A firm that rents driving simulators to shopping centres, fairs and company events needs a one-seat racing simulator that moves the driver in all six axes. Its units run about ten hours a day. Strangers of every build climb in by the steering wheel, and casual staff look after them. Between bookings each unit is rolled across level hall floors and through loading doors, then fixed down inside a fenced bay. Repairs are done at the firm's depot with hand tools.

The driver must feel braking, cornering and crests. If the power fails, the simulator must stop gently and hold, and the attendant must be able to bring the driver down.

The firm supplies its stock screen: 49 inch, curved to a 1,185 mm radius, 12.5 kg, with four M6 fixings at 400 × 200 mm. Seat, wheel and pedals can be bought in.

The maker is a machine builder that turns and welds. It has no moulding or press shop, and two fitters build each machine.

| Need | Target or limit |
|---|---|
| Volume | 80 a year |
| Driver | up to 120 kg |
| Heave, in all | 350 mm |
| Surge and sway, from the middle | 150 mm each way |
| Roll and pitch; yaw | 12°; 15° each way |
| Acceleration with driver | 0.3 g |
| Size parked | 2.1 × 2.1 m, 2.0 m high |
| Room in motion | 3 × 3 m bay, 2.5 m ceiling |
| Mass without driver | 500 kg |
| Supply | 220 V single phase, 32 A, IEC 60309 |
| Mean power over a ride | 2.5 kW |
| Floor fixing | M10 anchors |
| Pull on the steering wheel | 500 N, any direction |
| After a power cut | down to boarding height from any pose |

## Design

I start with what moves. I budget 110 kg for the cockpit frame and 40 kg for seat, screen and controls. With a 120 kg driver that makes 270 kg to be thrown about at 0.3 g, ten hours a day.

**Getting six axes under a 2.0 m limit**

Three lifting legs give heave, roll and pitch. Surge, sway and yaw would then need two slides and a slewing ring underneath. At only 100 mm each they would put 300 mm under a cockpit that already stands 1,756 mm high, which is too tall for the doors. Six equal legs in three pairs give all six axes with one mechanism made six times.

The deck could lie on top of the upper joints or hang between them. On top, the floor would rise 416 mm and the parked height would be 2,172 mm. So I sling it. Three outriggers climb from the deck at 52° to the joints, and the floor stays at 722 mm.

The lower pairs of joints are centred at radius 680 and height 184, the upper ones at radius 904 and height 972. Parked, a leg is 970 mm long and leans 36°. Its horizontal run is 566 mm, so a leg range of 968 to 1,318 mm lifts the cockpit √(1,318² − 566²) − √(968² − 566²) = 405 mm. A 300 mm stroke would give 349 mm, and 12° of roll alone uses about 303 mm of leg travel. The stroke is therefore 350 mm.

**What one leg must push**

Standing, a leg carries on average 270 × 9.81 / 6 / 0.81 = 545 N. I estimate 2,300 N at the worst of a ride and up to 1,900 N held in extreme poses.

A 750 W servo gives 2.4 N m, 7.2 at peak. On a 5 mm lead screw at 90% efficiency that is 2.4 × 2π × 0.9 / 0.005 = 2,710 N rated and 8,140 N peak, at 250 mm/s. A 10 mm lead would double the speed but leave 1,360 N, too little to hold the extreme poses.

The motor sits in line with the screw. Folding it alongside with a belt would shorten the leg, but the brake is on the motor, and a broken belt would then let the cockpit down. A ball screw runs back, so the 3.2 N m spring-applied brake is needed. It holds 3.2 × 2π / 0.005 = 4,020 N.

A pair of 7202 angular-contact bearings takes the thrust. The hollow 35 mm rod is weakest at its lower thread relief: 8,140 N / 245 mm² = 33 MPa. Ribs in the barrel stop the piston turning. The rod then cannot turn between its two Cardan joints either, so a double-row 3201 bearing under the top yoke supplies the missing swivel.

From full speed at 0.3 g a leg stops in 10.6 mm. The limit switches trip 3 mm beyond the stroke and the polyurethane buffers stand at 15 mm, so a prompt stop ends 1.4 mm short of them. That leaves 5.6 ms for the delays of switch and drive, which have to be measured.

**Making 480 legs a year**

The motor's square housings are cut from aluminium extrusions and turned, so the lathe makes every fit. The barrel is extruded with its ribs and switch slots, then bored at the ends. Four M6 tie rods clamp the whole stack.

The yokes are investment cast in steel. Their ears would waste much bar if milled, and only the bores, grooves, threads and faces need cutting. The upper and lower flange yokes share one casting, 960 a year. The lower one is tapped, so a finished leg is bolted on from beneath the base. Crosses, bearings, ball screws, motors, brakes and encoders are bought.

**Outriggers that flex all day**

Each outrigger tube takes about one leg's force. With the cockpit level and centred, the moment at its root is greatest at full height: F × (0.90 × 424 − 0.31 × 273) mm, or 0.297 m × F. At 2,300 N that is 683 N m. On a 35 × 6 tube (3,424 mm³) it makes about 200 MPa; a 3 mm wall would see 307. In a tilted or shifted pose the leg could at worst push square to the whole 504 mm lever, which makes 339 MPa. I choose S355 and weld the roots right through. At worst that leaves 5% to yield, and worked millions of times such welds crack well below 200 MPa, in S355 as in S235. The roots need a larger section, and so does the edge of the deck, which each root twists with up to its whole moment. In the 40 × 4 tube 683 N m makes 66 MPa of shear, and the full 8,140 N would make 233, where S235 yields at 136. Outriggers and deck have to be worked out together, for fatigue and for the full force, within the 60 kg left under the mass limit. The model that follows has neither these stronger parts nor the lowering inverter and the boarding stair that I call for below, and all of them must be put right before release. The rest of the deck is 40 mm square S235 tube, sawn and jig-welded.

The wheel stands on two bent 30 × 2 tubes. A 500 N pull at the top of the rim, in the worst direction, has a lever of 676 mm to the tubes' feet: 169 N m per tube, or 146 MPa before the braces help. Two coped braces carry sideways pulls to the front outriggers.

The bought seat needs a high back. I reckon that a tall man's crown comes about 950 mm over the cushion. A headrest that ended at 597 mm would stop at his shoulders, and a hard stop could strain his neck. This one ends at 868 mm, near the tops of his ears, and at 1,752 mm from the ground it stays just below the top of the screen.

**A base that holds the electrics**

The plinth is folded 6 mm sheet on 60 × 40 tubes. The hexagonal cabinet on it fills space the legs leave free, and its lid splits in two so that it can pass out between them. Three castors roll the machine. Six feet, screwed down, lift the castors 5 mm. Each foot has a lug for an M10 anchor, and a 25 mm way runs plumb through step, plinth and beam for drill and socket.

Each leg has one hybrid cable for motor, brake, encoder and switches, hanging in a loop to a gland under one of the cabinet's three grilles. Four leads for the cockpit climb one leg to a junction box on its outrigger. Every drive keeps its own fuse and braking resistor, so pulling one fuse cuts the mains to one drive.

**Building and repairing**

The base is welded, coated and fitted out. Each leg is finished on the bench with both its joints. With the base on trestles, the legs are bolted on from below. The cockpit is fitted out on a stand, lowered on the six flanges and bolted, and the lid goes in last. Changing a leg means trestles again. The cockpit must first be propped or hung from a hoist, since five legs can't hold it. That is more than hand tools, so the firm must say whether its depot has a hoist.

**Against the brief**

- Volume: not shown. The work is mostly cutting, folding, turning and welding, with castings and extrusions bought to drawing, but the fitters' hours per machine have to be worked out.
- Driver, 120 kg: met by the drives. They are rated for 2,710 N, and I estimate 1,900 N held in the worst pose.
- Heave: met, 405 mm.
- Surge and sway: met. The controller allows 215 and 185 mm.
- Roll, pitch and yaw: met, at about 14°, 15° and 18°, each alone from near mid stroke.
- Acceleration: to be tested. The controller allows 0.35 g, and the 2,300 N estimate lies under the rated force, but has to be redone with the heavier outriggers and deck.
- Parked size: met, about 1.84 × 1.77 m without the hanging leads, and 1,756 mm high.
- Bay: met, under 1.4 m from the middle with full sway and yaw together.
- Ceiling: met, 2,158 mm at full heave and about 2.2 m nose up. A tall driver's crown comes to about 2,240 mm at full heave.
- Mass: met on the budget. Base 200, legs 90, frame 110 and fittings 40 make 440 kg; to be weighed with the stronger outriggers and deck and the inverter.
- Supply: open. The six drives at rated power take about 25 A, and computer, screen and 24 V supply another 2.7 A. But 4,500 / (220 × 25) = 0.82 for efficiency times power factor is too high for plain rectifiers. The current must be reworked, with chokes if need be.
- Mean power, 2.5 kW: to be tested.
- Anchors: met in size, with 11 mm holes, and they are required. I estimate that a foot could lift from 0.43 g in the worst allowed pose, and a stop on the brakes can exceed that. Lugs and floor must be proved for its 1.5 kN a foot.
- Wheel pull: to be tested. The stand bears a central pull at 146 MPa, but one at the side of the rim leans on the braces, and every pull passes through the bought wheel's housing and its two M6 screws.
- Gentle stop and hold: to be tested. On buffered 24 V the controller slows the cockpit at 0.3 g; each brake then holds 4,020 N against my 1,900 N.
- Lowering after a power cut: missed in part. A battery, a key switch and the controller release only the legs that may safely sink. From ordinary poses the cockpit parks. From full surge and some other poses at the edge of its range it stops short, braked, with the deck up to about 900 mm high. A battery inverter must let the drives lengthen legs too; its power, its room in the cabinet and a safe way to give the drives torque while the key is held have to be worked out.
- Ten hours a day: missed at the outrigger roots as drawn; once they and the edge of the deck are stronger, to be tested, above all there.
- Rolling: met on level floors, with about 165 kg on the front castor, rated 250. The raised feet clear 10 mm; the firm must confirm its door sills.
- Every build: to be tested. The seat slides 160 mm.
- Stock screen: fit not shown. The holes lie 400 mm apart round the curve, 398 mm straight across, and splay 9° each way. Parallel fixings would need flat pads.

These weak spots remain:

- Safe boarding is missed. The climb from the 218 mm step to the floor is 504 mm. Strangers could fall, so they need a loose stair with a handrail, and an interlock that proves it gone before the ride. How the stair gets past the slanting legs, and how its interlock joins the stop circuit, have to be worked out.
- At the extreme stroke ends I estimate only some 7 mm between legs and cabinet. If all six legs overran on to their buffers in the worst pattern, a bearing head could touch the lid. The cabinet must be cut back there.
- Until the roots and the edge of the deck are stronger, a drive fault that put full peak force on a locked cockpit would twist that edge past yield and bend an outrigger: 8,140 × 297 / 3,424 = 706 MPa.

design.py (build123d, millimetres) builds the pieces and their assembly, and ends with product, the parts list, where each made piece names the folder of its shop programs. Its other words: bodies: what moves as one, the first standing still; joins: how the copies of a body hold; joints: a tree, each at 0 in the pose drawn; stops: copies that meet at the end of a range; loops: pins that close a linkage; couples: gears, screws, belts and cables; cables: drawn only; order: each copy with the way it comes from, and how far; show: about six seconds of the product at work; carries: the load of its use; yearly: how many are made in a year; spec: the ratings, loads, sizes and flows of such a product; drives: what moves each axis; tools: tool points with their payload. Part 1 of 4:

FILE: design.py
"""Six-axis motion racing simulator: a slung cockpit on six in-line servo cylinders, drawn parked."""

from math import asin, atan2, cos, degrees, radians, sin, sqrt, tan

from build123d import *


# ---------------------------------------------------------------- layout
CORNERS = (270, 30, 150)  # where the leg pairs stand
ARMS = (330, 90, 210)  # where the outriggers reach; the first is behind the seat
HEADING = 150  # the way the driver looks
LOW_R, LOW_HALF = 680, 176
UP_R, UP_HALF, UP_Z, UP_TILT = 904, 113, 972, 28  # upper joint centres, and the slope of their plates
STROKE, PARKED, LEAD = 350, 2, 5
TRIP, OVERRUN = 3, 15  # so far past each end of the stroke the limit switch trips, and the buffer stands; a stop from full speed at 0.3 g takes 10.6 mm
MOTOR_NM, MOTOR_PEAK_NM, MOTOR_RPM, SCREW_EFFICIENCY = 2.4, 7.2, 3000, 0.9  # 750 W servo

# ---------------------------------------------------------------- threads and fits
PITCH = {3: 0.5, 4: 0.7, 5: 0.8, 6: 1, 8: 1.25, 12: 1.75, 16: 2}
CORE = {3: 2.5, 4: 3.3, 5: 4.2, 6: 5, 8: 6.8, 12: 10.2, 16: 14}
CLEAR = {3: 3.4, 4: 4.5, 5: 5.5, 6: 6.6, 8: 9}
FINE, FINE_DEPTH = 1.5, 0.8  # pitch and depth of the large turned threads
RELIEF, RELIEF_DEPTH = 3, 1.2
SPIGOT_PLAY, PRESS, LEAD_IN = 0.05, 0.09, 0.5
GLAND_D, MAINS_GLAND_D = 16, 20  # M16 and M20 x 1.5 cable glands
CLINCH_HOLE, COVER_HOLE = 5.4, 5  # for M4 self-clinching nuts, and for M4 screws into a weldment

# ---------------------------------------------------------------- base
PLINTH_SHORT, PLINTH_LONG, PLINTH_TOP, PLINTH_H, PLINTH_T, PLINTH_BEND = 740, 565, 130, 48, 6, 6
BEAM_W, BEAM_H, BEAM_WALL = 60, 40, 4
PAD_W, PAD_L, PLATE_T = 80, 96, 12
CORNER_BEAM_R, SIDE_BEAM_R = LOW_R - (PAD_L + BEAM_W) / 2, 440
BOSS_HOLE, BOSS_COLLAR, BOSS_COLLAR_H, BOSS_L, STEM = 25, 32, 3, 24, 16
CASTOR_R, CASTOR_WHEEL, CASTOR_W, CASTOR_TRAIL, CASTOR_TURN = 595, 60, 36, 25, -40
CASTOR_LIFT = 5  # screwed down, the feet lift the castors so far off the floor
FOOT_HALF, FOOT_D, FOOT_PAD_T, SOLE_T = 330, 60, 3, 8
ANCHOR_AT, ANCHOR_TURN, ANCHOR_LUG, ANCHOR_HOLE, ANCHOR_WAY = 48, 12, 36, 11, 25  # each foot's lug for an M10 floor anchor, and the way for drill and socket plumb over it
CABINET_SHORT, CABINET_LONG, CABINET_H, SHEET_T, SHEET_BEND, RIM, LID_T = 580, 410, 216, 2, 2, 24, 4
GRILLE_D, GRILLE_Z, GRILLE_RINGS, GRILLE_SLOT, GRILLE_BAR = 102, 114, 4, 6, 6
FAN, FAN_T, FAN_HOLES = 120, 25, 105  # standard 120 mm fan
LEG_GLAND_Y, LEG_GLAND_Z, LEG_LOOP_R = 20, 22, 85  # the legs' cables loop to two glands under each grille
LID_SCREW_IN, LID_SCREW_SHORT, LID_SCREW_LONG, LID_SEAM, LID_EARTH = 16, 100, 220, 0.6, (45, 350)
LID_BAR_W, LID_BAR_T, LID_BAR_GAP, LID_BAR_SINK, SEAM_SCREW_COUNT, SEAM_SCREW_Y, SEAM_SCREW_PITCH = 60, 6, 0.5, 11.2, 4, -520, 290
GASKET_T, GASKET_SQUEEZE, SEAL_WASHER = 3, 1, (9, 4.3, 0.8)
LID_POST_D, LID_POST_THREAD, LID_POST_COUNT, LID_POST_Y, LID_POST_PITCH = 18, 12, 5, -440, 160
WINDOW_W, WINDOW_H, WINDOW_Z = 420, 50, 45  # air passes from the cabinet into the steps
REAR_Z, ISOLATOR_Y, MAINS_Y, WALL_EARTH_Y = 150, 62, 188, 280  # on the rear wall
BREAKER_AT, BREAKER_CUT, BREAKER_SCREWS, BREAKER_RAIL_L, BREAKER_SPACER = (130, 138), (37, 47), 62, 76, 60  # the breaker's nose stands out through the rear wall
FLAP_FRAME, FLAP_FRAME_T, FLAP, FLAP_WALL, FLAP_PIN, FLAP_HINGE, FLAP_SWING = 76, 3, (48, 56, 21), 2, 3, (31, 7), 100  # under a hinged window
WALL_GLANDS = {"cockpit mains": -140, "cockpit control": -100, "station": 330}
WALL_SOCKETS = {"video": -220, "wheel": -180, "service": -60, "network": -20, "power": 20, "gate": 232}
SWITCH_D, SWITCH_BACK, SOCKET_BACK, EARTH_AT, PLUG_OUT, MAINS_PLUG_D = 22, 46, 30, (-235, 150), 700, 64
STOP_BOX, STOP_BOX_H, STOP_HOLES, STOP_THREAD, STATION_PITCH = 68, 64, 48, 11, 48
STEP_R, STEP_HALF, STEP_H, STEP_T, STEP_BEND = 560, 293, 88, 3, 3
VENT_GROUPS, VENT_PITCH, VENT_W, VENT_L, VENT_Z = (-130, 130), 26, 12, 46, 46
PANEL_SHORT, PANEL_LONG, SPACER_H, SPACER_RS = 520, 380, 10, (500, 330)
DRIVE, DRIVE_R, DRIVE_HALF, TAB = (170, 55, 130), 410, 60, 12
COMPUTER, COMPUTER_AT = (200, 220, 75), (175, -80)
FILTER, FILTER_AT = (130, 70, 55), (-150, 30)
BATTERY, BATTERY_AT = (138, 70, 125), (140, -250)
BOARD, BOARD_AT, BOARD_HOLES, STANDOFF_H = (130, 70, 1.6), (-110, -70), (120, 60), 10
BOARD_PITCH, BOARD_PLUG_Y, BOARD_FEED, BOARD_LOWERING = 17, 28, (-58, 10), (59, 10)  # its six channels, and its two 24 V plugs
RAIL_L, MAINS_RAIL, LOW_RAIL, RAIL_HOLES = 390, 275, 125, 370  # EN 60715 top-hat rails 35 x 7.5, for 220 V and for 24 V
# Units on the rails: x, y, width, height
RAIL_UNITS = {"monitor": (-165, MAINS_RAIL, 18, 66), "terminals": (-122, MAINS_RAIL, 60, 45), "contactor 1": (-68, MAINS_RAIL, 45, 86), "contactor 2": (-21, MAINS_RAIL, 45, 86),
              "fuses": (57, MAINS_RAIL, 106, 66), "supply": (145, MAINS_RAIL, 63, 113),
              "relay": (-140, LOW_RAIL, 45, 110), "signals": (-75, LOW_RAIL, 70, 45), "buffer": (45, LOW_RAIL, 64, 113), "controller": (135, LOW_RAIL, 110, 60)}
UNIT_SIZES = {"breaker": (36, 72), **{name: unit[2:] for name, unit in RAIL_UNITS.items()}}

# ---------------------------------------------------------------- Cardan joints
YOKE_D, EAR_W, EAR_SPAN, FORK_GAP, THROAT, CAST_R = 56, 26, 53, 36, 32, 2
EAR_BOSS_GAP, EAR_BOSS, EAR_BOSS_R, EAR_NOTCH, EAR_BEVEL = 27, (25, 23), 0.5, 12, 10  # a boss inside each ear carries the cup up to its seal; its root and tip, and the notch and bevel that let the cross in
FLANGE_D, FLANGE_T, JOINT_H, BOLT_X, BOLT_Y = 95, 10, 54, 15, 35
CUP_D, CROSS_L, CUP_L, CUP_FLOOR, CUP_GRIP = 18, 47, 11.5, 2.5, 0.02  # universal joint cross 18 x 47; its cups are pressed into N6 seats
TRUNNION_D, CROSS_NECK, CROSS_HUB, END_PLAY, NIPPLE_Z = 10, 12, 17, 0.05, 18
CIRCLIP_GROOVE, CIRCLIP_SLOT, CIRCLIP_T = 19, 1.1, 1  # DIN 472 circlip for an 18 mm bore
FOOT_SWING, HEAD_SWING = (76, 55), (97, 72)  # where the ears meet, on the pin and on the stubs; the strokes ask (67, 37) and (46, 35)
GRIP = 0.04  # interference of wipers and plugs

# ---------------------------------------------------------------- cylinder; heights are from the lower joint centre
SQUARE, SQUARE_CORNERS, TIE, TIE_D, TIE_HOLE = 84, 108, 34, 6, 7
FOOT_Z, REAR_L, MOTOR_L, HEAD_L, BARREL_L, CAP_T = 36, 42, 108, 43, 602, 10
REAR_Z0 = FOOT_Z + FLANGE_T
MOTOR_Z = REAR_Z0 + REAR_L
HEAD_Z = MOTOR_Z + MOTOR_L
BARREL_Z = HEAD_Z + HEAD_L
CAP_Z = BARREL_Z + BARREL_L
REGISTER, PROFILE_BORE, MOTOR_BORE = 2, 20, 74
ENCODER_ROOM, ENCODER_FLOOR, ENCODER_D, ENCODER_L, ENCODER_PCD = 66, 28, 46, 15, 38
BRAKE_D, BRAKE_L, BRAKE_PCD = 60, 26, 52
STATOR_D, STATOR_BORE, STACK, STATOR_Z, WINDING = 76, 44, 54, 130, 8
REAR_BEARING, THRUST_BEARING, SWIVEL_BEARING = (12, 28, 8), (15, 35, 11), (12, 32, 15.9)  # 6001, 7202, 3201
REAR_FLOAT = 0.4  # the rear bearing slides so far each way in its seat
SHAFT_Z, SHAFT_TOP, ENCODER_SEAT, BRAKE_SEAT, ROTOR_SEAT, SHAFT_COLLAR, FLAT = 58, 200, 8, 15, 24, 28, 1
SET_SCREW_Z, DRIVE_END, DRIVE_END_L = 189, 12, 25
KEY, KEY_L, KEY_Z, KEY_SEAT, KEYWAY, CHIP_HOLE = 4, 16, 183, 2.5, 1.8, 6  # DIN 6885 A key, its depth in the screw and in the rotor shaft
THRUST_Z, RETAINER_D, RETAINER_L, RETAINER_THREAD, RETAINER_BORE, SPANNER_PCD = 212, 42, 17, 10, 29, 35
SCREW_D, SCREW_TOP, STEADY_L, STEADY_PLAY = 20, 770, 15, 0.5  # the steady bush runs free in the rod's unmachined bore, also when warm
CLIP_GROOVE, CLIP_D, CLIP_T, CLIP_LAND = 9, 18.5, 1.1, 3  # DIN 6799 retaining washer
NUT_Z, NUT_D, NUT_L, NUT_FLANGE, NUT_FLANGE_T, NUT_PCD, NUT_FLATS = 305, 36, 51, 58, 10, 47, 44  # DIN 69051 flanged nut
GREASE_BEARING, GREASE_Z = 247.5, NUT_Z + NUT_FLANGE_T / 2  # the nut's grease hole, and the barrel's port over it when parked
PISTON_L, PISTON_SHOULDER, PISTON_SHOULDER_L, PISTON_D, MAGNET_Z = 94, 60, 42, 50, 57
MAGNET, MAGNET_PLAY, REED_REACH = (20, 6, 3), 0.2, 8  # magnetised along the stroke; a reed trips REED_REACH from its middle
RING_SEAT, RING_Z, RING_H, RING_PLAY = 55, 18, 16, 0.25
BARREL_D, BORE, BARREL_SPIGOT, BARREL_SEAT, BARREL_KEY = 70, 63, 5, 64, 62.4
RIB_X, RIB_D, NOTCH_D, SLOT_D, SLOT_MOUTH = 31, 11.6, 12, 4.3, 3.2  # ribs key the piston and carry the switches
LOW_BUFFER, TOP_BUFFER, BUFFER_RECESS, BUFFER_PLAY = (46, 26), (48, 36), 2, 0.2
STRIKER_T, STRIKER_NOSE, STRIKER_NOSE_L, STRIKER_BORE = 4, 35, 7, 22
ROD_D, ROD_BORE, ROD_TOP, ROD_FOOT, ROD_FOOT_L, PLUG_D, PLUG_L = 35, 25, 878, 33, 22, 27, 18
CAP_BOSS, CAP_BOSS_L, BUSH_D, BUSH_L, WIPER_D, WIPER_L, CAP_NOSE, CAP_NOSE_L, BREATHER_R = 48, 40, 41, 45, 45, 7, 50, 4, 28
SWIVEL_Z, COLLAR_D, COLLAR_L, COLLAR_LIP, SWIVEL_THREAD, ROD_END_COLLAR, ROD_END_FLATS = 892, 56, 18, 4, 44, 6, 32
BOX_W, BOX_H, BOX_Z, BOX_L, BOX_POCKET, BOX_END, BOX_SKIN, BOX_SINK = 56, 22, 58, 138, 34, 8, 3, 8
BOX_SCREWS = ((22.5, 80), (-22.5, 182))  # across and along the leg
ENCODER_WAY, MOTOR_WAY, SWITCH_WAY = (7, 70), (10, 118), 6  # cable holes: size and height
MOTOR_EARTH, BOX_EARTH, BOX_LEDGE, TAG_T = (-11, 100), (-8, 177), (22, 11), 0.8  # the box's earth screw stands on a ledge so long and deep
PISTON_Z = NUT_Z + NUT_FLANGE_T
ROD_Z = PISTON_Z + PISTON_L - ROD_FOOT_L
BRAKE_Z = MOTOR_Z + REGISTER
REAR_BEARING_Z = BRAKE_Z - REAR_FLOAT - REAR_BEARING[2]
ENCODER_Z = REAR_Z0 + ENCODER_FLOOR - ENCODER_L
TIE_Z, TIE_L, TIE_THREAD = FOOT_Z + 1, 822, 16
TIE_FOOT, TIE_FLATS, TIE_FLATS_L, TIE_FLATS_Z = REAR_Z0 - TIE_Z + PITCH[TIE_D], 5, 10, 790  # the foot's last turn is its run-out, which stops on the yoke's face; spanner flats
LOW_BUFFER_Z = BARREL_Z + BARREL_SPIGOT - BUFFER_RECESS
STRIKER_Z = NUT_Z - PARKED - OVERRUN - STRIKER_NOSE_L - STRIKER_T
LOW_BUFFER_L = STRIKER_Z - LOW_BUFFER_Z
TOP_BUFFER_L = CAP_Z - CAP_BOSS_L - PISTON_Z - PISTON_L - (STROKE - PARKED + OVERRUN)

# ---------------------------------------------------------------- cockpit; x forward, y to the driver's left
DECK_ARM, DECK_SIDE, DECK_NOSE, DECK_Z, DECK_TUBE, DECK_WALL = 480, 458, 620, 699, 40, 4
DECK_TOP = DECK_Z + DECK_TUBE / 2
CROSS_X = 330
FLOOR_T, FLOOR_IN, FLOOR_FRONT, FLOOR_NOTCH, FLOOR_SCREW_HALF = 3, 3, 605, 44, 170
FLOOR_TOP = DECK_TOP + FLOOR_T
ARM_D, ARM_WALL, ARM_HALF, ARM_KNEE, ARM_SLOPE, ARM_Z, ARM_END, ARM_BEND = 35, 6, 123, 513, 52, 1072, 967, 64
HEAD_IN, HEAD_OUT, HEAD_HALF, HEAD_SKIRT, HEAD_NARROW, HEAD_SHOULDER, HEAD_T, HEAD_BEND = 825, 983, 140, 105, 102, 46, 6, 10
HEAD_TOP = ARM_Z + ARM_D / 2 + HEAD_T
HEAD_PLATE = (-50, 56)  # along the slope, from the joint's middle
POST_D, POST_WALL, POST_R, BAR_Z = 40, 3, 909, 1188
SCREEN_X, SCREEN_R, SCREEN_T, SCREEN_HALF, SCREEN_H, BEZEL = -450, 1185, 20, 28, 555, 16  # SCREEN_HALF in degrees
BAR_IN, BAR_OUT, BAR_HALF = 1168, 1238, 43.5
UPRIGHT_W, UPRIGHT_D, UPRIGHT_H, LOUVRES, LOUVRE_PITCH, LOUVRE_Z = 30, 50, 405, 10, 28, 85
BACK_R, VESA, VESA_Z = SCREEN_R + UPRIGHT_D - SHEET_T, (400, 200), 255  # VESA 400 x 200
BACK_WINDOW, BACK_WINDOW_AT = (260, 280), 400
JUNCTION, JUNCTION_DROP, FRAME_EARTH = (110, 60, 40), 62, (95, 25)  # on the right outrigger's head
STAND_D, STAND_WALL, STAND_HALF, STAND_BEND, STAND_Z, STAND_END = 30, 2, 160, 45, 1106, 305
STAND_KNEES, STAND_RAKE = ((600, 745), (665, 822)), 30
BRACE_D, BRACE_X, COPE_GAP = 28, 332, 0.2
WHEEL_PLATE_X, WHEEL_PLATE_T, WHEEL_SCREWS = (315, 500), 4, (410, 55)
STOP_AT = (-262, -290)  # under the driver's right hand
WHEEL_BASE_Z = STAND_Z + STAND_D / 2 + WHEEL_PLATE_T
WHEEL_AT, WHEEL_RAKE, WHEEL_D, WHEEL_GRIP, WHEEL_DISH = (218, 0, 1215), 34, 280, 30, 50
RIM_BEAD, RIM_BEAD_H, RIM_BEAD_ARCS = 14, 2.5, {90: 80, 270: 90}  # raised inlays between the grips: bearing and arc
PEDAL_X, PEDAL_L, PEDAL_HALF, PEDAL_PITCH, PEDAL_PIVOT, PEDAL_SWING, PEDAL_SCREWS = 290, 248, 132, 80, (155, 22), 15, ((110, 220), 115)
SEAT_LEGS, SEAT_HALF, SEAT_TUBE, SEAT_WALL, SEAT_FOOT_T, SEAT_Z, SEAT_SCREW_PITCH = (-460, -210), 172, 30, 2, 8, 795, 160
SEAT_SCREWS = [(sum(SEAT_LEGS) + s * SEAT_SCREW_PITCH) / 2 for s in (-1, 1)]
RUNNER, RUNNER_WALL, RUNNER_MOUTH, RUNNER_NUT, RUNNER_PLAY, RUNNER_H, SEAT_TRAVEL = (340, 30, 18), 2, 16, (14, 9), 0.2, 22, 160
RUNNER_PEG, RUNNER_PEG_X, RELEASE_D, RELEASE_OUT = 8, 140, 8, 35
ACCESS = 15  # lets a screw's head into a tube
# Seat cushion, from the front: x, half width, underside, seat face, bolster top
CUSHION = [(-32, 175, 866, 903, 923), (-55, 212, 830, 918, 958), (-105, 230, 812, 922, 992), (-170, 236, 798, 918, 1003), (-240, 238, 788, 908, 997), (-320, 238, 786, 895, 978),
           (-400, 236, 786, 884, 945), (-470, 230, 790, 878, 920), (-520, 214, 803, 876, 898), (-548, 180, 828, 872, 884)]
# Seat back, from the bottom: z, half width, rear face, thickness, bolster tip
BACKREST = [(835, 185, -540, 70, -440), (885, 208, -550, 78, -395), (950, 220, -566, 76, -385), (1030, 226, -587, 70, -412), (1142, 226, -598, 64, -466), (1254, 222, -603, 56, -512),
            (1366, 226, -604, 50, -514), (1462, 224, -604, 46, -518), (1534, 212, -606, 46, -526), (1577, 160, -613, 48, -544), (1622, 118, -621, 52, -552), (1686, 106, -625, 54, -556), (1737, 98, -623, 50, -560), (1752, 86, -615, 32, -572)]
BELT_SLOT, BELT_SLOT_AT, BELT_SLOT_TURN, BELT_RIM, BELT_RIM_H, PIPING = (44, 86), (-572, 92, 1502), 48, 7, 3, 6
HIP_SLOT, HIP_SLOT_AT, HIP_SLOT_TURN = (58, 20), (-470, 934), 20
LAP_BELT, LAP_BELT_X, LAP_BELT_HALF, BUCKLE = (48, 3), -370, 170, (56, 70, 14)

LOW = (Align.CENTER, Align.CENTER, Align.MIN)
HIGH = (Align.CENTER, Align.CENTER, Align.MAX)
SIDES = (-1, 1)


# ================================================================ geometry shared by the pieces
def polar(r, angle, across=0):
    """The point r out along a bearing, and so far to its left."""
    a = radians(angle)
    return r * cos(a) - across * sin(a), r * sin(a) + across * cos(a)


def half_side(own, neighbour):
    """Half a hexagon's side that lies `own` from the middle, between sides that lie `neighbour` from it."""
    return (neighbour - own / 2) / sin(radians(60))


def hexagon(short, long):
    """Corners of the base's hexagons."""
    return [polar(short, a, s * half_side(short, long)) for a in CORNERS for s in SIDES]


def deck_corners(inset, front):
    """Corners of the deck, so far inside its edge."""
    arm, side = DECK_ARM - inset, DECK_SIDE - inset
    left = [(front, half_side(front, arm)), polar(side, 120, -half_side(side, arm)), (-arm, half_side(arm, side))]
    return left + [(x, -y) for x, y in reversed(left)]


def section(points):
    """Half section of a turned piece, from (diameter, z) corners."""
    with BuildSketch(Plane.XZ) as sketch:
        Polygon(*[(d / 2, z) for d, z in points], align=None)
    return sketch.sketch


def turned(outside, inside=None):
    """Half section between an outer and an inner contour, both listed from the bottom up."""
    return section(outside + (inside or [(0, outside[0][1]), (0, outside[-1][1])])[::-1])


def spigot(d, z0, z1):
    """Contour of a spigot from its root z0 to its chamfered tip z1."""
    way = LEAD_IN if z1 > z0 else -LEAD_IN
    points = [(d, z0), (d, z1 - way), (d - 2 * LEAD_IN, z1)]
    return points if z1 > z0 else points[::-1]


def seat(d, floor, mouth):
    """Contour of a bore from its floor to its chamfered mouth."""
    way = LEAD_IN if mouth > floor else -LEAD_IN
    points = [(d, floor), (d, mouth - way), (d + 2 * LEAD_IN, mouth)]
    return points if mouth > floor else points[::-1]


def stud(d, root, tip, pitch=FINE):
    """Contour of a male thread with a relief at its root and a chamfered tip."""
    way, neck = 1 if tip > root else -1, d - 2 * RELIEF_DEPTH * pitch / FINE
    points = [(neck, root), (neck, root + way * RELIEF), (d, root + way * RELIEF), (d, tip - way), (d - 2, tip)]
    return points[::way]


def drilled(d, depth):
    """A blind hole with the drill's point, down from z = 0."""
    with BuildPart() as hole:
        revolve(section([(0, 0), (d, 0), (d, -depth), (0, -depth - 0.3 * d)]), Axis.Z)
    return hole.part


def tapped(d, length):
    """A blind thread with its tap drill hole, down from z = 0."""
    deep = length + 2 * PITCH[d]
    with BuildPart() as hole:
        revolve(section([(0, 0), (d, 0), (d, -length), (CORE[d], -length), (CORE[d], -deep), (0, -deep - 0.3 * CORE[d])]), Axis.Z)
    return hole.part


def fold(a, b, z, t, r, leg, more=0):
    """A flange folded down from the edge a to b of a sheet whose top is at z; it lies right of that edge, and past the bend it is `more` longer at each end."""
    a, b = Vector(*a, z - r - t), Vector(*b, z - r - t)
    along = (b - a).normalized()
    plane = Plane(b, x_dir=along.cross(Vector(0, 0, 1)), z_dir=-along)
    with BuildPart() as flange:
        with BuildSketch(plane):
            Circle(r + t)
            Circle(r, mode=Mode.SUBTRACT)
            Rectangle(r + t, r + t, align=Align.MIN, mode=Mode.INTERSECT)
        extrude(amount=(b - a).length)
        with BuildSketch(plane.offset(-more)):
            with Locations((r, 0)):
                Rectangle(t, leg - r - t, align=(Align.MIN, Align.MAX))
        extrude(amount=(b - a).length + 2 * more)
    return flange.part


def box_tube(w, h, wall, length, mitre=0):
    """Box section along x, `length` on its middle line; a mitre makes its +y side longer at both ends."""
    more = w / 2 * tan(radians(mitre))
    with BuildPart() as tube:
        with BuildSketch(Plane.YZ):
            RectangleRounded(w, h, 1.5 * wall)
            RectangleRounded(w - 2 * wall, h - 2 * wall, 0.5 * wall, mode=Mode.SUBTRACT)
        extrude(amount=length, both=True)
        with BuildSketch():
            Polygon((-length / 2 + 2 * more, -w), (length / 2 - 2 * more, -w), (length / 2 + 2 * more, w), (-length / 2 - 2 * more, w), align=None)
        extrude(amount=h, both=True, mode=Mode.INTERSECT)
    return tube.part


def bent_tube(corners, d, wall, radius):
    """Round tube bent in the xz plane through (x, z) corners."""
    with BuildPart() as tube:
        with BuildLine(Plane.XZ) as path:
            FilletPolyline(*corners, radius=radius)
        start = Vector(corners[0][0], 0, corners[0][1])
        with BuildSketch(Plane(start, z_dir=Vector(corners[1][0], 0, corners[1][1]) - start)):
            Circle(d / 2)
            Circle(d / 2 - wall, mode=Mode.SUBTRACT)
        sweep(path=path.line)
    return tube.part


def band(inner, outer, half):
    """Part of a ring about the origin, `half` degrees to each side of +x."""
    with BuildSketch() as sketch:
        with BuildLine():
            ThreePointArc(polar(inner, -half), (inner, 0), polar(inner, half))
            Line(polar(inner, half), polar(outer, half))
            ThreePointArc(polar(outer, half), (outer, 0), polar(outer, -half))
            Line(polar(outer, -half), polar(inner, -half))
        make_face()
    return sketch.sketch


# ================================================================ base
BEAM_Z = PLINTH_TOP - PLINTH_T - BEAM_H / 2
BOSS_Z = BEAM_Z - BEAM_H / 2 - BOSS_COLLAR_H
CASTOR_DROP = BOSS_Z - CASTOR_LIFT - CASTOR_WHEEL / 2
CORNER_BEAM_L = 2 * half_side(CORNER_BEAM_R, PLINTH_LONG - PLINTH_T - PLINTH_BEND - 1)
SIDE_BEAM_L = 2 * half_side(SIDE_BEAM_R, CORNER_BEAM_R - BEAM_W / 2)
BOLTS = [(i * BOLT_X, j * BOLT_Y) for i in SIDES for j in SIDES]
PLINTH_BOLTS = [polar(LOW_R + y, a, s * LOW_HALF + x) for a in CORNERS for s in SIDES for x, y in BOLTS]
SPACERS = [(0, 0)] + [polar(r, a) for r, bearings in zip(SPACER_RS, (CORNERS, ARMS)) for a in bearings]
PANEL_Z = PLINTH_TOP + SPACER_H
PANEL_TOP = PANEL_Z + SHEET_T
RIM_Z = PLINTH_TOP + CABINET_H
LID_Z = RIM_Z + GASKET_T - GASKET_SQUEEZE
RIM_SCREWS = [polar(r - LID_SCREW_IN, a, s * half) for r, bearings, half in ((CABINET_SHORT, CORNERS, LID_SCREW_SHORT), (CABINET_LONG, ARMS, LID_SCREW_LONG)) for a in bearings for s in SIDES]
SEAM_SCREWS = [(s * LID_SCREW_IN, SEAM_SCREW_Y + k * SEAM_SCREW_PITCH) for k in range(SEAM_SCREW_COUNT) for s in SIDES]
LID_SCREWS = RIM_SCREWS + SEAM_SCREWS
LID_BAR_ENDS = (RIM + LID_BAR_GAP - CABINET_SHORT, CABINET_LONG - RIM - LID_BAR_GAP)
LID_POST_L = CABINET_H - LID_BAR_T
ANCHOR_R, ANCHOR_HALF = SIDE_BEAM_R + ANCHOR_AT * sin(radians(ANCHOR_TURN)), FOOT_HALF - ANCHOR_AT * cos(radians(ANCHOR_TURN))
LID_POSTS = [(0, LID_POST_Y + k * LID_POST_PITCH) for k in range(LID_POST_COUNT)]
FAN_STUDS = [(s * FAN_HOLES / 2, GRILLE_Z + s * FAN_HOLES / 2) for s in SIDES]
BOARD_POSTS = [(BOARD_AT[0] + i * BOARD_HOLES[0] / 2, BOARD_AT[1] + j * BOARD_HOLES[1] / 2) for i in SIDES for j in SIDES]
BOSS_OUT = [(BOSS_COLLAR, 0), (BOSS_COLLAR, BOSS_COLLAR_H), (BOSS_HOLE - 0.2, BOSS_COLLAR_H), (BOSS_HOLE - 0.2, BOSS_L - 1), (BOSS_HOLE - 2.2, BOSS_L)]

# Where the electrics stand on the panel; each is screwed down at both ends of its x axis.
drive_places = [Rot(0, 0, a) * Pos(DRIVE_R, s * DRIVE_HALF, PANEL_TOP) for a in CORNERS for s in SIDES]
drive_places = drive_places[1:] + drive_places[:1]
computer_place, filter_place, battery_place = [Pos(*at, PANEL_TOP) for at in (COMPUTER_AT, FILTER_AT, BATTERY_AT)]
rail_places = [Pos(0, y, PANEL_TOP) for y in (MAINS_RAIL, LOW_RAIL)]
rail_units = {name: Pos(x, y, PANEL_TOP) for name, (x, y, _, _) in RAIL_UNITS.items()}
TAB_T, SOCKET_H, SOCKET_PITCH = 1, 8, 24


def socket_row(y, *names):
    """Where a unit's sockets stand, evenly spaced along its top."""
    return {name: ((k - (len(names) - 1) / 2) * SOCKET_PITCH, y) for k, name in enumerate(names)}


DRIVE_SOCKETS = socket_row(0, "CAN", "torque off", "logic", "brake", "mains", "motor")
COMPUTER_SOCKETS = socket_row(90, "mains", "power", "network", "service", "controller", "wheel", "video")
FILTER_SOCKETS, BATTERY_SOCKETS = {"in": (-45, 0), "out": (45, 0)}, socket_row(0, "lowering", "buffer")
BOARD_CHANNELS = [(k - 2.3) * BOARD_PITCH for k in range(6)]
fixed_units = [(p, DRIVE[0] + TAB) for p in drive_places] + [(computer_place, COMPUTER[0] + TAB), (filter_place, FILTER[0] + TAB), (battery_place, BATTERY[0] + TAB)] + [(p, RAIL_HOLES) for p in rail_places]
unit_screws = [p * Pos(s * span / 2, 0, TAB_T) for p, span in fixed_units for s in SIDES]


def make_plinth():
    """Folded tray; its corners are welded shut."""
    edge = PLINTH_T + PLINTH_BEND
    corners = hexagon(PLINTH_SHORT - edge, PLINTH_LONG - edge)
    with BuildPart() as plinth:
        with BuildSketch():
            Polygon(*corners, align=None)
            with Locations(*PLINTH_BOLTS):
                Circle(CLEAR[8] / 2, mode=Mode.SUBTRACT)
            with Locations(*SPACERS):
                Circle(4 / 2, mode=Mode.SUBTRACT)
            with Locations(*[polar(ANCHOR_R, a, s * ANCHOR_HALF) for a in ARMS for s in SIDES]):
                Circle(ANCHOR_WAY / 2, mode=Mode.SUBTRACT)
        extrude(amount=-PLINTH_T)
        for a, b in zip(corners, corners[1:] + corners[:1]):
            add(fold(a, b, 0, PLINTH_T, PLINTH_BEND, PLINTH_H, PLINTH_BEND / 2))
    return plinth.part


def make_corner_beam():
    """Under each leg pair; carries a castor"""
    with BuildPart() as beam:
        add(box_tube(BEAM_W, BEAM_H, BEAM_WALL, CORNER_BEAM_L, 30))
        with Locations((0, CORNER_BEAM_R - CASTOR_R, -BEAM_H / 2)):
            Hole(BOSS_HOLE / 2, 2 * BEAM_WALL)
    return beam.part


def make_side_beam():
    """Under each long cabinet wall; carries two feet, and is drilled through over their anchors"""
    with BuildPart() as beam:
        add(box_tube(BEAM_W, BEAM_H, BEAM_WALL, SIDE_BEAM_L, 30))
        with Locations(*[(s * FOOT_HALF, 0, -BEAM_H / 2) for s in SIDES]):
            Hole(BOSS_HOLE / 2, 2 * BEAM_WALL)
        with Locations(*[(s * ANCHOR_HALF, SIDE_BEAM_R - ANCHOR_R) for s in SIDES]):
            Hole(ANCHOR_WAY / 2)
    return beam.part


def make_joint_pad():
    """Backs the plinth under a lower joint, whose four M8 go up through it"""
    with BuildPart() as pad:
        with BuildSketch():
            RectangleRounded(PAD_W, PAD_L, 6)
            with Locations(*BOLTS):
                Circle(CLEAR[8] / 2, mode=Mode.SUBTRACT)
        extrude(amount=PLATE_T)
    return pad.part


def make_foot_boss():
    with BuildPart() as boss:
        revolve(turned(BOSS_OUT, [(STEM, 0), (STEM, BOSS_L)]), Axis.Z)
    return boss.part


def make_castor_fork():
    """Origin on the face that bears on the boss; the stem points up. When the machine is rolled, the front castor carries 165 kg."""
    with BuildPart() as fork:
        with BuildSketch(Plane.XZ):
            Polygon((-18, -11), (CASTOR_TRAIL - 10, -CASTOR_DROP - 9), (CASTOR_TRAIL + 10, -CASTOR_DROP - 9), (CASTOR_TRAIL + 10, -CASTOR_DROP), (18, -11), align=None)
        extrude(amount=CASTOR_W / 2 + 4.5, both=True)
        with Locations((0, 0, -14)):
            Box(100, CASTOR_W + 1, 80, align=HIGH, mode=Mode.SUBTRACT)
        Cylinder(30, 13, align=HIGH)
        Cylinder(STEM / 2, 20, align=LOW)
        with Locations((CASTOR_TRAIL, 0, -CASTOR_DROP)):
            Cylinder(5, CASTOR_W + 13, rotation=(90, 0, 0))
    return fork.part


def make_castor_wheel():
    with BuildPart() as wheel:
        Cylinder(CASTOR_WHEEL / 2, CASTOR_W)
        fillet(wheel.edges().filter_by(GeomType.CIRCLE), 6)
        Hole(5.05)
    return wheel.part


def foot_outline():
    """A round sole with its anchor lug."""
    with BuildSketch() as sole:
        Circle(FOOT_D / 2)
        with Locations((ANCHOR_AT / 2, 0)):
            SlotCenterToCenter(ANCHOR_AT, ANCHOR_LUG)
        with Locations((ANCHOR_AT, 0)):
            Circle(ANCHOR_HOLE / 2, mode=Mode.SUBTRACT)
    return sole.sketch


def make_levelling_foot():
    """Its stem turns in the sole, and is captive there; screwed right up, the sole hangs 10 mm over the floor"""
    with BuildPart() as foot:
        with BuildSketch(Plane.XY.offset(FOOT_PAD_T)):
            add(foot_outline())
        extrude(amount=SOLE_T)
        revolve(turned([(FOOT_D - 4, FOOT_PAD_T + SOLE_T), (24, 20), (STEM, 20), (STEM, BOSS_Z + BOSS_L)]), Axis.Z)
    return foot.part


def make_foot_pad():
    with BuildPart() as pad:
        extrude(foot_outline(), amount=FOOT_PAD_T)
    return pad.part


def make_anchor_plug():
    """Shuts the way to a floor anchor in a step's top; its barb catches under the sheet"""
    bore = ANCHOR_WAY - 2.4
    with BuildPart() as plug:
        revolve(turned([(ANCHOR_WAY - 1, -STEP_T - 4), (ANCHOR_WAY + 1, -STEP_T), (ANCHOR_WAY, -STEP_T), (ANCHOR_WAY, 0), (ANCHOR_WAY + 4, 0), (ANCHOR_WAY + 2, 1)], [(bore, -STEP_T - 4), (bore, -1), (0, -1), (0, 1)]), Axis.Z)
        with Locations((0, 0, -1)):
            with PolarLocations(ANCHOR_WAY / 2, 6):
                Box(6, 2, STEP_T + 4, align=HIGH, mode=Mode.SUBTRACT)
    return plug.part


def cabinet_wall(own, neighbour, screws):
    """An upright wall, outer face on x = 0, with a rim turned in at the top for the lid."""
    half, edge = half_side(own - SHEET_T, neighbour - SHEET_T), SHEET_T + SHEET_BEND
    with BuildPart() as wall:
        with BuildSketch(Plane.XY.offset(CABINET_H)):
            Polygon((-edge, -half + 3), (-edge, half - 3), (-RIM, half - 3 - RIM * 0.6), (-RIM, -half + 3 + RIM * 0.6), align=None)
            with Locations(*[(-LID_SCREW_IN, s * screws) for s in SIDES]):
                Circle(CLINCH_HOLE / 2, mode=Mode.SUBTRACT)
        extrude(amount=-SHEET_T)
        add(fold((-edge, -half + 3), (-edge, half - 3), CABINET_H, SHEET_T, SHEET_BEND, CABINET_H, 3))
    return wall.part


def make_grille_wall():
    with BuildPart() as wall:
        add(cabinet_wall(CABINET_SHORT, CABINET_LONG, LID_SCREW_SHORT))
        with BuildSketch(Plane.YZ):
            with Locations((0, GRILLE_Z)):
                for ring in range(GRILLE_RINGS):
                    outer = GRILLE_D / 2 - ring * (GRILLE_SLOT + GRILLE_BAR)
                    Circle(outer)
                    Circle(outer - GRILLE_SLOT, mode=Mode.SUBTRACT)
                for turn in (-45, 45):
                    Rectangle(GRILLE_D + 2, GRILLE_BAR, rotation=turn, mode=Mode.SUBTRACT)
            with Locations(*FAN_STUDS):
                Circle(4 / 2)
            with Locations(*[(s * LEG_GLAND_Y, LEG_GLAND_Z) for s in SIDES]):
                Circle(GLAND_D / 2 + 0.2)
        extrude(amount=-SHEET_T, mode=Mode.SUBTRACT)
    return wall.part


def make_side_wall():
    with BuildPart() as wall:
        add(cabinet_wall(CABINET_LONG, CABINET_SHORT, LID_SCREW_LONG))
        with BuildSketch(Plane.YZ):
            with Locations((0, WINDOW_Z)):
                RectangleRounded(WINDOW_W, WINDOW_H, 10)
        extrude(amount=-SHEET_T, mode=Mode.SUBTRACT)
    return wall.part


def breaker_cutout():
    """For the nose of a two-module unit to DIN 43880, and two screws."""
    with BuildSketch() as cutout:
        Rectangle(*BREAKER_CUT)
        with GridLocations(BREAKER_SCREWS, 0, 2, 1):
            Circle(CLEAR[4] / 2)
    return cutout.sketch


def make_rear_wall():
    """Carries the isolator, the breaker, the base's earth stud, the glands, and the sockets of computer and gate switch"""
    with BuildPart() as wall:
        add(make_side_wall())
        with BuildSketch(Plane.YZ):
            for d, ys in ((SWITCH_D, (ISOLATOR_Y, *WALL_SOCKETS.values())), (GLAND_D, WALL_GLANDS.values()), (MAINS_GLAND_D, (MAINS_Y,))):
                with Locations(*[(y, REAR_Z) for y in ys]):
                    Circle(d / 2 + 0.2)
            with Locations((WALL_EARTH_Y, REAR_Z)):
                Circle(4 / 2)
            with Locations(BREAKER_AT):
                add(breaker_cutout())
        extrude(amount=-SHEET_T, mode=Mode.SUBTRACT)
    return wall.part


def make_cabinet_lid():
    """Half of the lid, so that it passes out between the front legs."""
    edge = SHEET_T + SHEET_BEND
    with BuildPart() as lid:
        with BuildSketch() as sheet:
            Polygon(*hexagon(CABINET_SHORT - edge + 2, CABINET_LONG - edge + 2), align=None)
            fillet(sheet.vertices(), 4)
            with Locations(*LID_SCREWS):
                Circle(COVER_HOLE / 2, mode=Mode.SUBTRACT)
            with Locations(LID_EARTH):
                Circle(4 / 2, mode=Mode.SUBTRACT)
            split(bisect_by=Plane.YZ.offset(LID_SEAM / 2))
        extrude(amount=LID_T)
    return lid.part


def make_lid_post():
    """Carries the bar under the lid's seam"""
    with BuildPart() as post:
        Cylinder(LID_POST_D / 2, LID_POST_L, align=LOW)
        with Locations((0, 0, LID_POST_L)):
            add(tapped(5, LID_POST_THREAD), mode=Mode.SUBTRACT)
    return post.part


def make_lid_bar():
    """Lies under the whole seam, flush with the walls' rims, and both halves are screwed down on it; origin on its top"""
    with BuildPart() as bar:
        with Locations((0, sum(LID_BAR_ENDS) / 2)):
            Box(LID_BAR_W, LID_BAR_ENDS[1] - LID_BAR_ENDS[0], LID_BAR_T, align=HIGH)
        with Locations(*LID_POSTS):
            CounterSinkHole(CLEAR[5] / 2, LID_BAR_SINK / 2, counter_sink_angle=90)
        with Locations(*SEAM_SCREWS):
            Hole(4 / 2)
    return bar.part


def make_lid_gasket():
    """Closed-cell EPDM in one piece, round the rims and along the seam; it is drawn as it is before the lid squeezes it by a third"""
    edge = SHEET_T + SHEET_BEND
    with BuildSketch() as openings:
        Polygon(*hexagon(CABINET_SHORT - RIM, CABINET_LONG - RIM), align=None)
        Rectangle(LID_BAR_W, 2 * CABINET_SHORT, mode=Mode.SUBTRACT)
        fillet(openings.vertices(), 3)
    with BuildPart() as gasket:
        with BuildSketch() as sheet:
            Polygon(*hexagon(CABINET_SHORT - edge, CABINET_LONG - edge), align=None)
            fillet(sheet.vertices(), 3)
            add(openings.sketch, mode=Mode.SUBTRACT)
            with Locations(*LID_SCREWS):
                Circle(CLEAR[4] / 2, mode=Mode.SUBTRACT)
        extrude(amount=GASKET_T)
    return gasket.part


STEP_EDGE, STEP_SLANT = STEP_T + STEP_BEND, tan(radians(30))
STEP_DEEP = STEP_R - CABINET_LONG - STEP_EDGE


def step_corner(x, side):
    """On the edge of a step's flat top, x from the cabinet."""
    return x, side * (STEP_HALF + (STEP_DEEP - STEP_EDGE - x) * STEP_SLANT)


def make_step():
    """Its back edge, on x = 0, meets the cabinet; its ends run parallel to the plinth's short sides."""
    front, ends = ([step_corner(x, s) for s in SIDES] for x in (STEP_DEEP, 4))
    with BuildPart() as step:
        with BuildSketch(Plane.XY.offset(STEP_H)):
            Polygon(ends[0], *front, ends[1], (0, ends[1][1] - 4 * STEP_SLANT), (0, ends[0][1] + 4 * STEP_SLANT), align=None)
            with Locations(*[(ANCHOR_R - CABINET_LONG, s * ANCHOR_HALF) for s in SIDES]):
                Circle(ANCHOR_WAY / 2, mode=Mode.SUBTRACT)
        extrude(amount=-STEP_T)
        for a, b in ((ends[0], front[0]), front, (front[1], ends[1])):
            add(fold(a, b, STEP_H, STEP_T, STEP_BEND, STEP_H, STEP_BEND / 2))
    return step.part


def make_vented_step():
    """The cabinet's warm air leaves here."""
    with BuildPart() as step:
        add(make_step())
        with BuildSketch(Plane.YZ.offset(STEP_R - CABINET_LONG)):
            with Locations(*[(y, VENT_Z) for y in VENT_GROUPS]):
                with GridLocations(VENT_PITCH, 0, 5, 1):
                    SlotOverall(VENT_L, VENT_W, rotation=70)
        extrude(amount=-STEP_T, mode=Mode.SUBTRACT)
    return step.part


def make_electrical_panel():
    with BuildPart() as panel:
        with BuildSketch() as sheet:
            Polygon(*hexagon(PANEL_SHORT, PANEL_LONG), align=None)
            fillet(sheet.vertices(), 10)
            with Locations(*SPACERS):
                Circle(CLEAR[4] / 2, mode=Mode.SUBTRACT)
            with Locations(*LID_POSTS):
                Circle(LID_POST_D / 2 + 4, mode=Mode.SUBTRACT)
            with Locations(*[(p.position.X, p.position.Y) for p in unit_screws]):
                Circle(CLINCH_HOLE / 2, mode=Mode.SUBTRACT)
            with Locations(*BOARD_POSTS):
                Circle(4.2 / 2, mode=Mode.SUBTRACT)
            with Locations(EARTH_AT):
                Circle(4 / 2, mode=Mode.SUBTRACT)
        extrude(amount=SHEET_T)
    return panel.part


def make_brake_board():
    """Six low-side switches for the brake coils, and a second feed for them, from the battery, to lower the cockpit"""
    with BuildPart() as board:
        with BuildSketch():
            Rectangle(*BOARD[:2])
            with GridLocations(*BOARD_HOLES, 2, 2):
                Circle(3.2 / 2, mode=Mode.SUBTRACT)
        extrude(amount=BOARD[2])
    return board.part


def make_cased_unit(size, sockets=(), fins=0):
    """A bought unit with a fixing tab at each end, keyed sockets on top and fins along one side."""
    length, width, height = size
    with BuildPart() as unit:
        Box(length + 2 * TAB, min(width, 40), TAB_T, align=LOW)
        Box(length, width, height, align=LOW)
        with GridLocations(length + TAB, 0, 2, 1):
            Hole(CLEAR[4] / 2)
        for x, y in sockets:
            with Locations((x, y, height)):
                Box(22, 14, SOCKET_H, align=LOW)
        if fins:
            with Locations((0, -width / 2, height / 2)):
                with GridLocations(length / (fins + 1), 0, fins, 1):
                    Box(6, 16, height, mode=Mode.SUBTRACT)
    return unit.part


def make_din_rail(length, holes):
    with BuildPart() as rail:
        with BuildSketch(Plane.YZ):
            Polygon((-13.5, 0), (13.5, 0), (13.5, 6.5), (17.5, 6.5), (17.5, 7.5), (12.5, 7.5), (12.5, 1), (-12.5, 1), (-12.5, 7.5), (-17.5, 7.5), (-17.5, 6.5), (-13.5, 6.5), align=None)
        extrude(amount=length / 2, both=True)
        with GridLocations(holes, 0, 2, 1):
            Hole(CLEAR[4] / 2)
    return rail.part


def make_rail_unit(name):
    """A bought unit whose two sprung hooks snap over the rail; terminals on its two shoulders."""
    width, height = UNIT_SIZES[name]
    shoulder = height * 0.7
    with BuildPart() as unit:
        with BuildSketch(Plane.YZ):
            side = [(16, 7.5), (16, 22), (17.5, 22), (17.5, 6.5), (16.9, 6.5), (18.2, 3), (19.2, 3), (19.2, 22), (21, 22), (21, 4), (42, 4), (42, shoulder), (23, shoulder), (23, height)]
            Polygon(*side, *[(-y, z) for y, z in reversed(side)], align=None)
        extrude(amount=width / 2, both=True)
    return unit.part


def make_breaker():
    """With its toggle and its test button."""
    width, height = UNIT_SIZES["breaker"]
    with BuildPart() as breaker:
        add(make_rail_unit("breaker"))
        with Locations((0, -6, height)):
            Box(width - 8, 7, 8, align=LOW)
        with Locations((width / 4, 13, height)):
            Cylinder(7 / 2, 2, align=LOW)
    return breaker.part


def make_breaker_spacer():
    """Hexagon spacer with an M4 socket at each end."""
    with BuildPart() as spacer:
        with BuildSketch():
            RegularPolygon(8 / 2, 6, major_radius=False)
        extrude(amount=BREAKER_SPACER)
        with Locations((0, 0, 0), (0, 0, BREAKER_SPACER)):
            Hole(4 / 2, 10)
    return spacer.part


def make_window_frame():
    """Its sealed back lies on the wall at z = 0; two lugs at the top hold the flap's pin."""
    with BuildPart() as frame:
        with BuildSketch():
            RectangleRounded(FLAP_FRAME, FLAP_FRAME, 5)
            add(breaker_cutout(), mode=Mode.SUBTRACT)
        extrude(amount=FLAP_FRAME_T)
        with Locations((0, *FLAP_HINGE)):
            Cylinder(FLAP_PIN / 2, FLAP[0] + 4, rotation=(0, 90, 0))
            with GridLocations(FLAP[0] + 4.4, 0, 2, 1):
                Box(4, 9, 9)
    return frame.part


def make_window_flap():
    """A clear hood, which falls shut over the breaker."""
    with BuildPart() as flap:
        with Locations((0, 0, FLAP_FRAME_T)):
            Box(*FLAP, align=LOW)
            Box(FLAP[0] - 2 * FLAP_WALL, FLAP[1] - 2 * FLAP_WALL, FLAP[2] - FLAP_WALL, align=LOW, mode=Mode.SUBTRACT)
        with Locations((0, -FLAP[1] / 2, FLAP_FRAME_T + FLAP[2])):
            Box(20, 12, FLAP_WALL, align=HIGH)
        with Locations((0, *FLAP_HINGE)):
            Cylinder(FLAP_PIN / 2 + FLAP_WALL, FLAP[0], rotation=(0, 90, 0))
            Cylinder(FLAP_PIN / 2 + 0.1, FLAP[0], rotation=(0, 90, 0), mode=Mode.SUBTRACT)
    return flap.part


def make_fan():
    with BuildPart() as fan:
        with BuildSketch():
            RectangleRounded(FAN, FAN, 6)
            Circle(FAN / 2 - 3, mode=Mode.SUBTRACT)
            Circle(21)
            with PolarLocations(38, 7):
                Rectangle(40, 14, rotation=20)
            with GridLocations(FAN_HOLES, FAN_HOLES, 2, 2):
                Circle(CLEAR[4] / 2, mode=Mode.SUBTRACT)
        extrude(amount=FAN_T)
    return fan.part


def make_isolator():
    """For a 22 mm hole: panel face on z = 0, the threaded barrel with its contacts behind it."""
    with BuildPart() as switch:
        revolve(turned([(SWITCH_D - 3, -SWITCH_BACK), (SWITCH_D - 3, -14), (SWITCH_D, -14), (SWITCH_D, 0), (48, 0), (48, 8), (30, 10), (30, 14)]), Axis.Z)
        with Locations((0, 0, 14)):
            Box(38, 9, 14, align=LOW)
    return switch.part


def make_panel_socket(port):
    """Feed-through for a 22 mm hole, with a port of that width and height at each end."""
    with BuildPart() as socket_:
        revolve(turned([(SWITCH_D - 3, -SOCKET_BACK), (SWITCH_D - 3, -14), (SWITCH_D, -14), (SWITCH_D, 0), (29, 0), (29, 4)]), Axis.Z)
        with Locations((0, 0, 4), (0, 0, 2 - SOCKET_BACK)):
            Box(*port, 2, align=HIGH, mode=Mode.SUBTRACT)
    return socket_.part


def make_power_button():
    with BuildPart() as button:
        revolve(turned([(SWITCH_D - 3, -SOCKET_BACK), (SWITCH_D - 3, -14), (SWITCH_D, -14), (SWITCH_D, 0), (29, 0), (27, 4), (18, 4), (18, 6)]), Axis.Z)
    return button.part


MUSHROOM = [(d, STOP_BOX_H + z) for d, z in ((30, 0), (30, 8), (16, 8), (16, 16), (40, 16), (40, 24), (28, 30))]
STOP_BOLTS = [(s * STOP_HOLES / 2, 0) for s in SIDES]

def make_stop_button():
    """Mushroom button on its box, which has two M4 inserts underneath."""
    with BuildPart() as button:
        with BuildSketch():
            RectangleRounded(STOP_BOX, STOP_BOX, 6)
        extrude(amount=STOP_BOX_H)
        revolve(turned(MUSHROOM), Axis.Z)
        with Locations(*STOP_BOLTS):
            Hole(4 / 2, STOP_THREAD)
    return button.part


def make_operator_station():
    """In a row: the stop button, the button that resets the safety relay, and the key switch that lowers the cockpit; origin under the stop button."""
    with BuildPart() as station:
        with BuildSketch():
            with Locations((0, STATION_PITCH)):
                RectangleRounded(STOP_BOX, STOP_BOX + 2 * STATION_PITCH, 6)
        extrude(amount=STOP_BOX_H)
        revolve(turned(MUSHROOM), Axis.Z)
        with Locations(*[(0, k * STATION_PITCH, STOP_BOX_H) for k in (1, 2)]):
            Cylinder(29 / 2, 8, align=LOW)
            Cylinder(22 / 2, 11, align=LOW)
        with Locations((0, 2 * STATION_PITCH, STOP_BOX_H)):
            Box(2.5, 20, 32, align=LOW)
    return station.part


def make_mains_plug():
    """IEC 60309, 32 A, 2P + E; the cord leaves at z = 0."""
    with BuildPart() as plug:
        revolve(turned([(22, 0), (34, 24), (54, 50), (MAINS_PLUG_D, 100), (MAINS_PLUG_D, 106), (57, 106), (57, 152)], [(0, 0), (0, 110), (50, 110), (50, 152)]), Axis.Z)
        for turn, d in ((0, 8), (120, 6), (240, 6)):
            with Locations((*polar(12.5, turn), 110)):
                Cylinder(d / 2, 40, align=LOW)
    return plug.part


# ================================================================ Cardan joints
def ear_bosses():
    """They turn about the cross's own axes, so they take nothing from the joint's swing. The notch is on the side that a leg's thrust doesn't load."""
    face = EAR_BOSS_GAP / 2
    crown = face + EAR_W / 2 * tan(radians(EAR_BEVEL))
    with BuildPart() as bosses:
        with Locations(*[Plane((0, s * FORK_GAP / 2, 0), x_dir=(0, 0, 1), z_dir=(0, -s, 0)) for s in SIDES]):
            Cone(EAR_BOSS[0] / 2, EAR_BOSS[1] / 2, (FORK_GAP - EAR_BOSS_GAP) / 2, align=LOW)
        with Locations((0, 0, CUP_D / 4)):
            Box(EAR_NOTCH, FORK_GAP, EAR_W, align=LOW, mode=Mode.SUBTRACT)
        with BuildSketch(Plane.YZ):
            Polygon((-face, 0), (face, 0), (crown, EAR_W / 2), (-crown, EAR_W / 2), align=None)
        extrude(amount=EAR_W, both=True, mode=Mode.SUBTRACT)
    return bosses.part


def fork(back):
    """Two ears about the joint's centre, pin along y, on a round body that reaches down to z = -back."""
    with BuildPart() as body:
        with BuildSketch(Plane.XZ) as side:
            Circle(EAR_W / 2)
            Rectangle(EAR_W, THROAT, align=(Align.CENTER, Align.MAX))
            with Locations((0, -THROAT)):
                Rectangle(2 * YOKE_D, back - THROAT, align=(Align.CENTER, Align.MAX))
            fillet([v for v in side.vertices() if v.Y < -1 and abs(v.X) < EAR_W], CAST_R)
        extrude(amount=YOKE_D, both=True)
        with BuildSketch(Plane.YZ):
            RectangleRounded(FORK_GAP, 2 * THROAT, CAST_R)
            with GridLocations(EAR_SPAN + 20, 0, 2, 1):
                RectangleRounded(20, 2 * THROAT, 1)
        extrude(amount=YOKE_D, both=True, mode=Mode.SUBTRACT)
        Cylinder(YOKE_D / 2, 2 * back, mode=Mode.INTERSECT)
        add(ear_bosses())
        fillet([e for e in body.edges() if abs(abs(e.center().Y) - FORK_GAP / 2) < 0.01 and e.distance_to((0, e.center().Y, 0)) < (EAR_BOSS[0] + EAR_W) / 4], EAR_BOSS_R)
    return body.part


def root_fillet(z):
    """Blends a yoke's round body into its flange at z."""
    with BuildPart() as blend:
        with BuildSketch(Plane.XZ):
            with Locations((0, z)):
                Rectangle(YOKE_D / 2 + CAST_R, CAST_R, align=Align.MIN)
            with Locations((YOKE_D / 2 + CAST_R, z + CAST_R)):
                Circle(CAST_R, mode=Mode.SUBTRACT)
        revolve(axis=Axis.Z)
    return blend.part


def cup_seats():
    """The bore through both ears, with a lead-in at each end and a circlip groove behind each cup."""
    d, groove = CUP_D - CUP_GRIP, (CROSS_L / 2, CROSS_L / 2 + CIRCLIP_SLOT)
    half = [(d, groove[0]), *[(CIRCLIP_GROOVE, z) for z in groove], *seat(d, groove[1], EAR_SPAN / 2)]
    with BuildPart() as bore:
        revolve(turned([(d, -z) for d, z in reversed(half)] + half), Axis.Z)
    return bore.part.rotate(Axis.X, 90)


def flange_yoke(hole=None):
    """As cast, or machined with bolt holes of that size."""
    with BuildPart() as yoke:
        add(fork(JOINT_H - FLANGE_T))
        with Locations((0, 0, -JOINT_H)):
            Cylinder(FLANGE_D / 2, FLANGE_T, align=LOW)
        add(root_fillet(FLANGE_T - JOINT_H))
        if hole:
            with Locations(*[(x, y, FLANGE_T - JOINT_H) for x, y in BOLTS]):
                Hole(hole / 2, FLANGE_T)
            add(cup_seats(), mode=Mode.SUBTRACT)
    return yoke.part


def make_flange_yoke():
    return flange_yoke(CLEAR[8])


def make_base_yoke():
    """The same casting, tapped M8, so that a finished leg is bolted on from under the plinth."""
    return flange_yoke(8)


def motor_square():
    """The outline of the motor's housings: a square with its corners cut off."""
    with BuildSketch() as sketch:
        Rectangle(SQUARE, SQUARE)
        Rectangle(SQUARE_CORNERS, SQUARE_CORNERS, rotation=45, mode=Mode.INTERSECT)
    return sketch.sketch


TIES = [(i * TIE, j * TIE) for i in SIDES for j in SIDES]
FOOT_TIES = [polar(TIE * sqrt(2), a) for a in (0, 90, 180, 270)]
FOOT_SPIGOT = spigot(ENCODER_ROOM - SPIGOT_PLAY, -REAR_Z0, -REAR_Z0 - REGISTER)


def make_foot_yoke(machined=True):
    """Closes the motor, and anchors the tie rods."""
    with BuildPart() as yoke:
        add(fork(FOOT_Z))
        with BuildSketch(Plane.XY.offset(-FOOT_Z)):
            add(motor_square(), rotation=45)
        extrude(amount=-FLANGE_T)
        add(root_fillet(-FOOT_Z))
        revolve(turned(FOOT_SPIGOT), Axis.Z)
        if machined:
            with Locations(*[(x, y, -FOOT_Z) for x, y in FOOT_TIES]):
                Hole(TIE_D / 2, FLANGE_T)
            add(cup_seats(), mode=Mode.SUBTRACT)
    return yoke.part


CUP_START, TRUNNION_END = CROSS_L / 2 - CUP_L, CROSS_L / 2 - CUP_FLOOR - END_PLAY


def make_cross():
    """Forged in one piece and hardened; the elbow nipple on its hub feeds all four cups."""
    half = [(CROSS_NECK, CUP_START - 0.5), (TRUNNION_D, CUP_START - 0.5), (TRUNNION_D, TRUNNION_END - 1), (TRUNNION_D - 2, TRUNNION_END)]
    with BuildPart() as arm:
        revolve(turned([(d, -z) for d, z in reversed(half)] + half), Axis.Z)
    with BuildPart() as cross:
        revolve(turned([(CROSS_HUB - 7, -7), (CROSS_HUB, -3), (CROSS_HUB, 3), (CROSS_HUB - 7, 7)]), Axis.Z)
        for turn in ((90, 0, 0), (0, 90, 0)):
            add(arm.part, rotation=turn)
        Cylinder(7 / 2, NIPPLE_Z + 3, align=LOW)
        with Locations((0, 0, NIPPLE_Z)):
            Cylinder(5 / 2, 11, rotation=(0, -90, 0), align=LOW)
    return cross.part


def make_needle_cup():
    """With its needles, and the lip seal at its open end, z = 0."""
    bore, floor = TRUNNION_D + 0.04, CUP_L - CUP_FLOOR
    with BuildPart() as cup:
        revolve(turned([(CUP_D - 2, 0), (CUP_D, 2), (CUP_D, CUP_L)], [(bore, 0), (bore, floor), (0, floor), (0, CUP_L)]), Axis.Z)
    return cup.part


def make_circlip():
    with BuildPart() as clip:
        with BuildSketch():
            Circle(CIRCLIP_GROOVE / 2)
            Circle(CIRCLIP_GROOVE / 2 - 2.2, mode=Mode.SUBTRACT)
            Rectangle(CIRCLIP_GROOVE, 5, align=(Align.MIN, Align.CENTER), mode=Mode.SUBTRACT)
        extrude(amount=CIRCLIP_T)
    return clip.part


# ================================================================ cylinder; the terminal box is on the +x face
def housing(length, outside, inside):
    """A length of the square profile with its tie rod holes, turned to a contour."""
    with BuildPart() as body:
        with BuildSketch(Plane.XY.offset(outside[0][1])):
            add(motor_square())
            with Locations(*TIES):
                Circle(TIE_HOLE / 2, mode=Mode.SUBTRACT)
        extrude(amount=length)
        revolve(turned(outside, inside), Axis.Z, mode=Mode.INTERSECT)
    return body.part


def on_box_face(across, z):
    """A place on the +x face, its z axis pointing out."""
    return Plane((SQUARE / 2, across, z), z_dir=(1, 0, 0)).location


OVER = SQUARE * 1.5  # a diameter clear of the profile's corners
STATOR_SPIGOT = STATOR_D - SPIGOT_PLAY
REAR_TOP, REAR_SEAT_Z = REAR_L + REGISTER, REAR_BEARING_Z - REAR_FLOAT - REAR_Z0
REAR_OUT = [(OVER, 0), (OVER, REAR_L), *spigot(STATOR_SPIGOT, REAR_L, REAR_TOP)]
REAR_IN = [*seat(ENCODER_ROOM, ENCODER_FLOOR, 0), (PROFILE_BORE + 3, ENCODER_FLOOR), (PROFILE_BORE + 3, REAR_SEAT_Z), *seat(REAR_BEARING[1], REAR_SEAT_Z, REAR_TOP)]
BRAKE_SCREWS = [polar(BRAKE_PCD / 2, a) for a in (-30, 90, 210)]
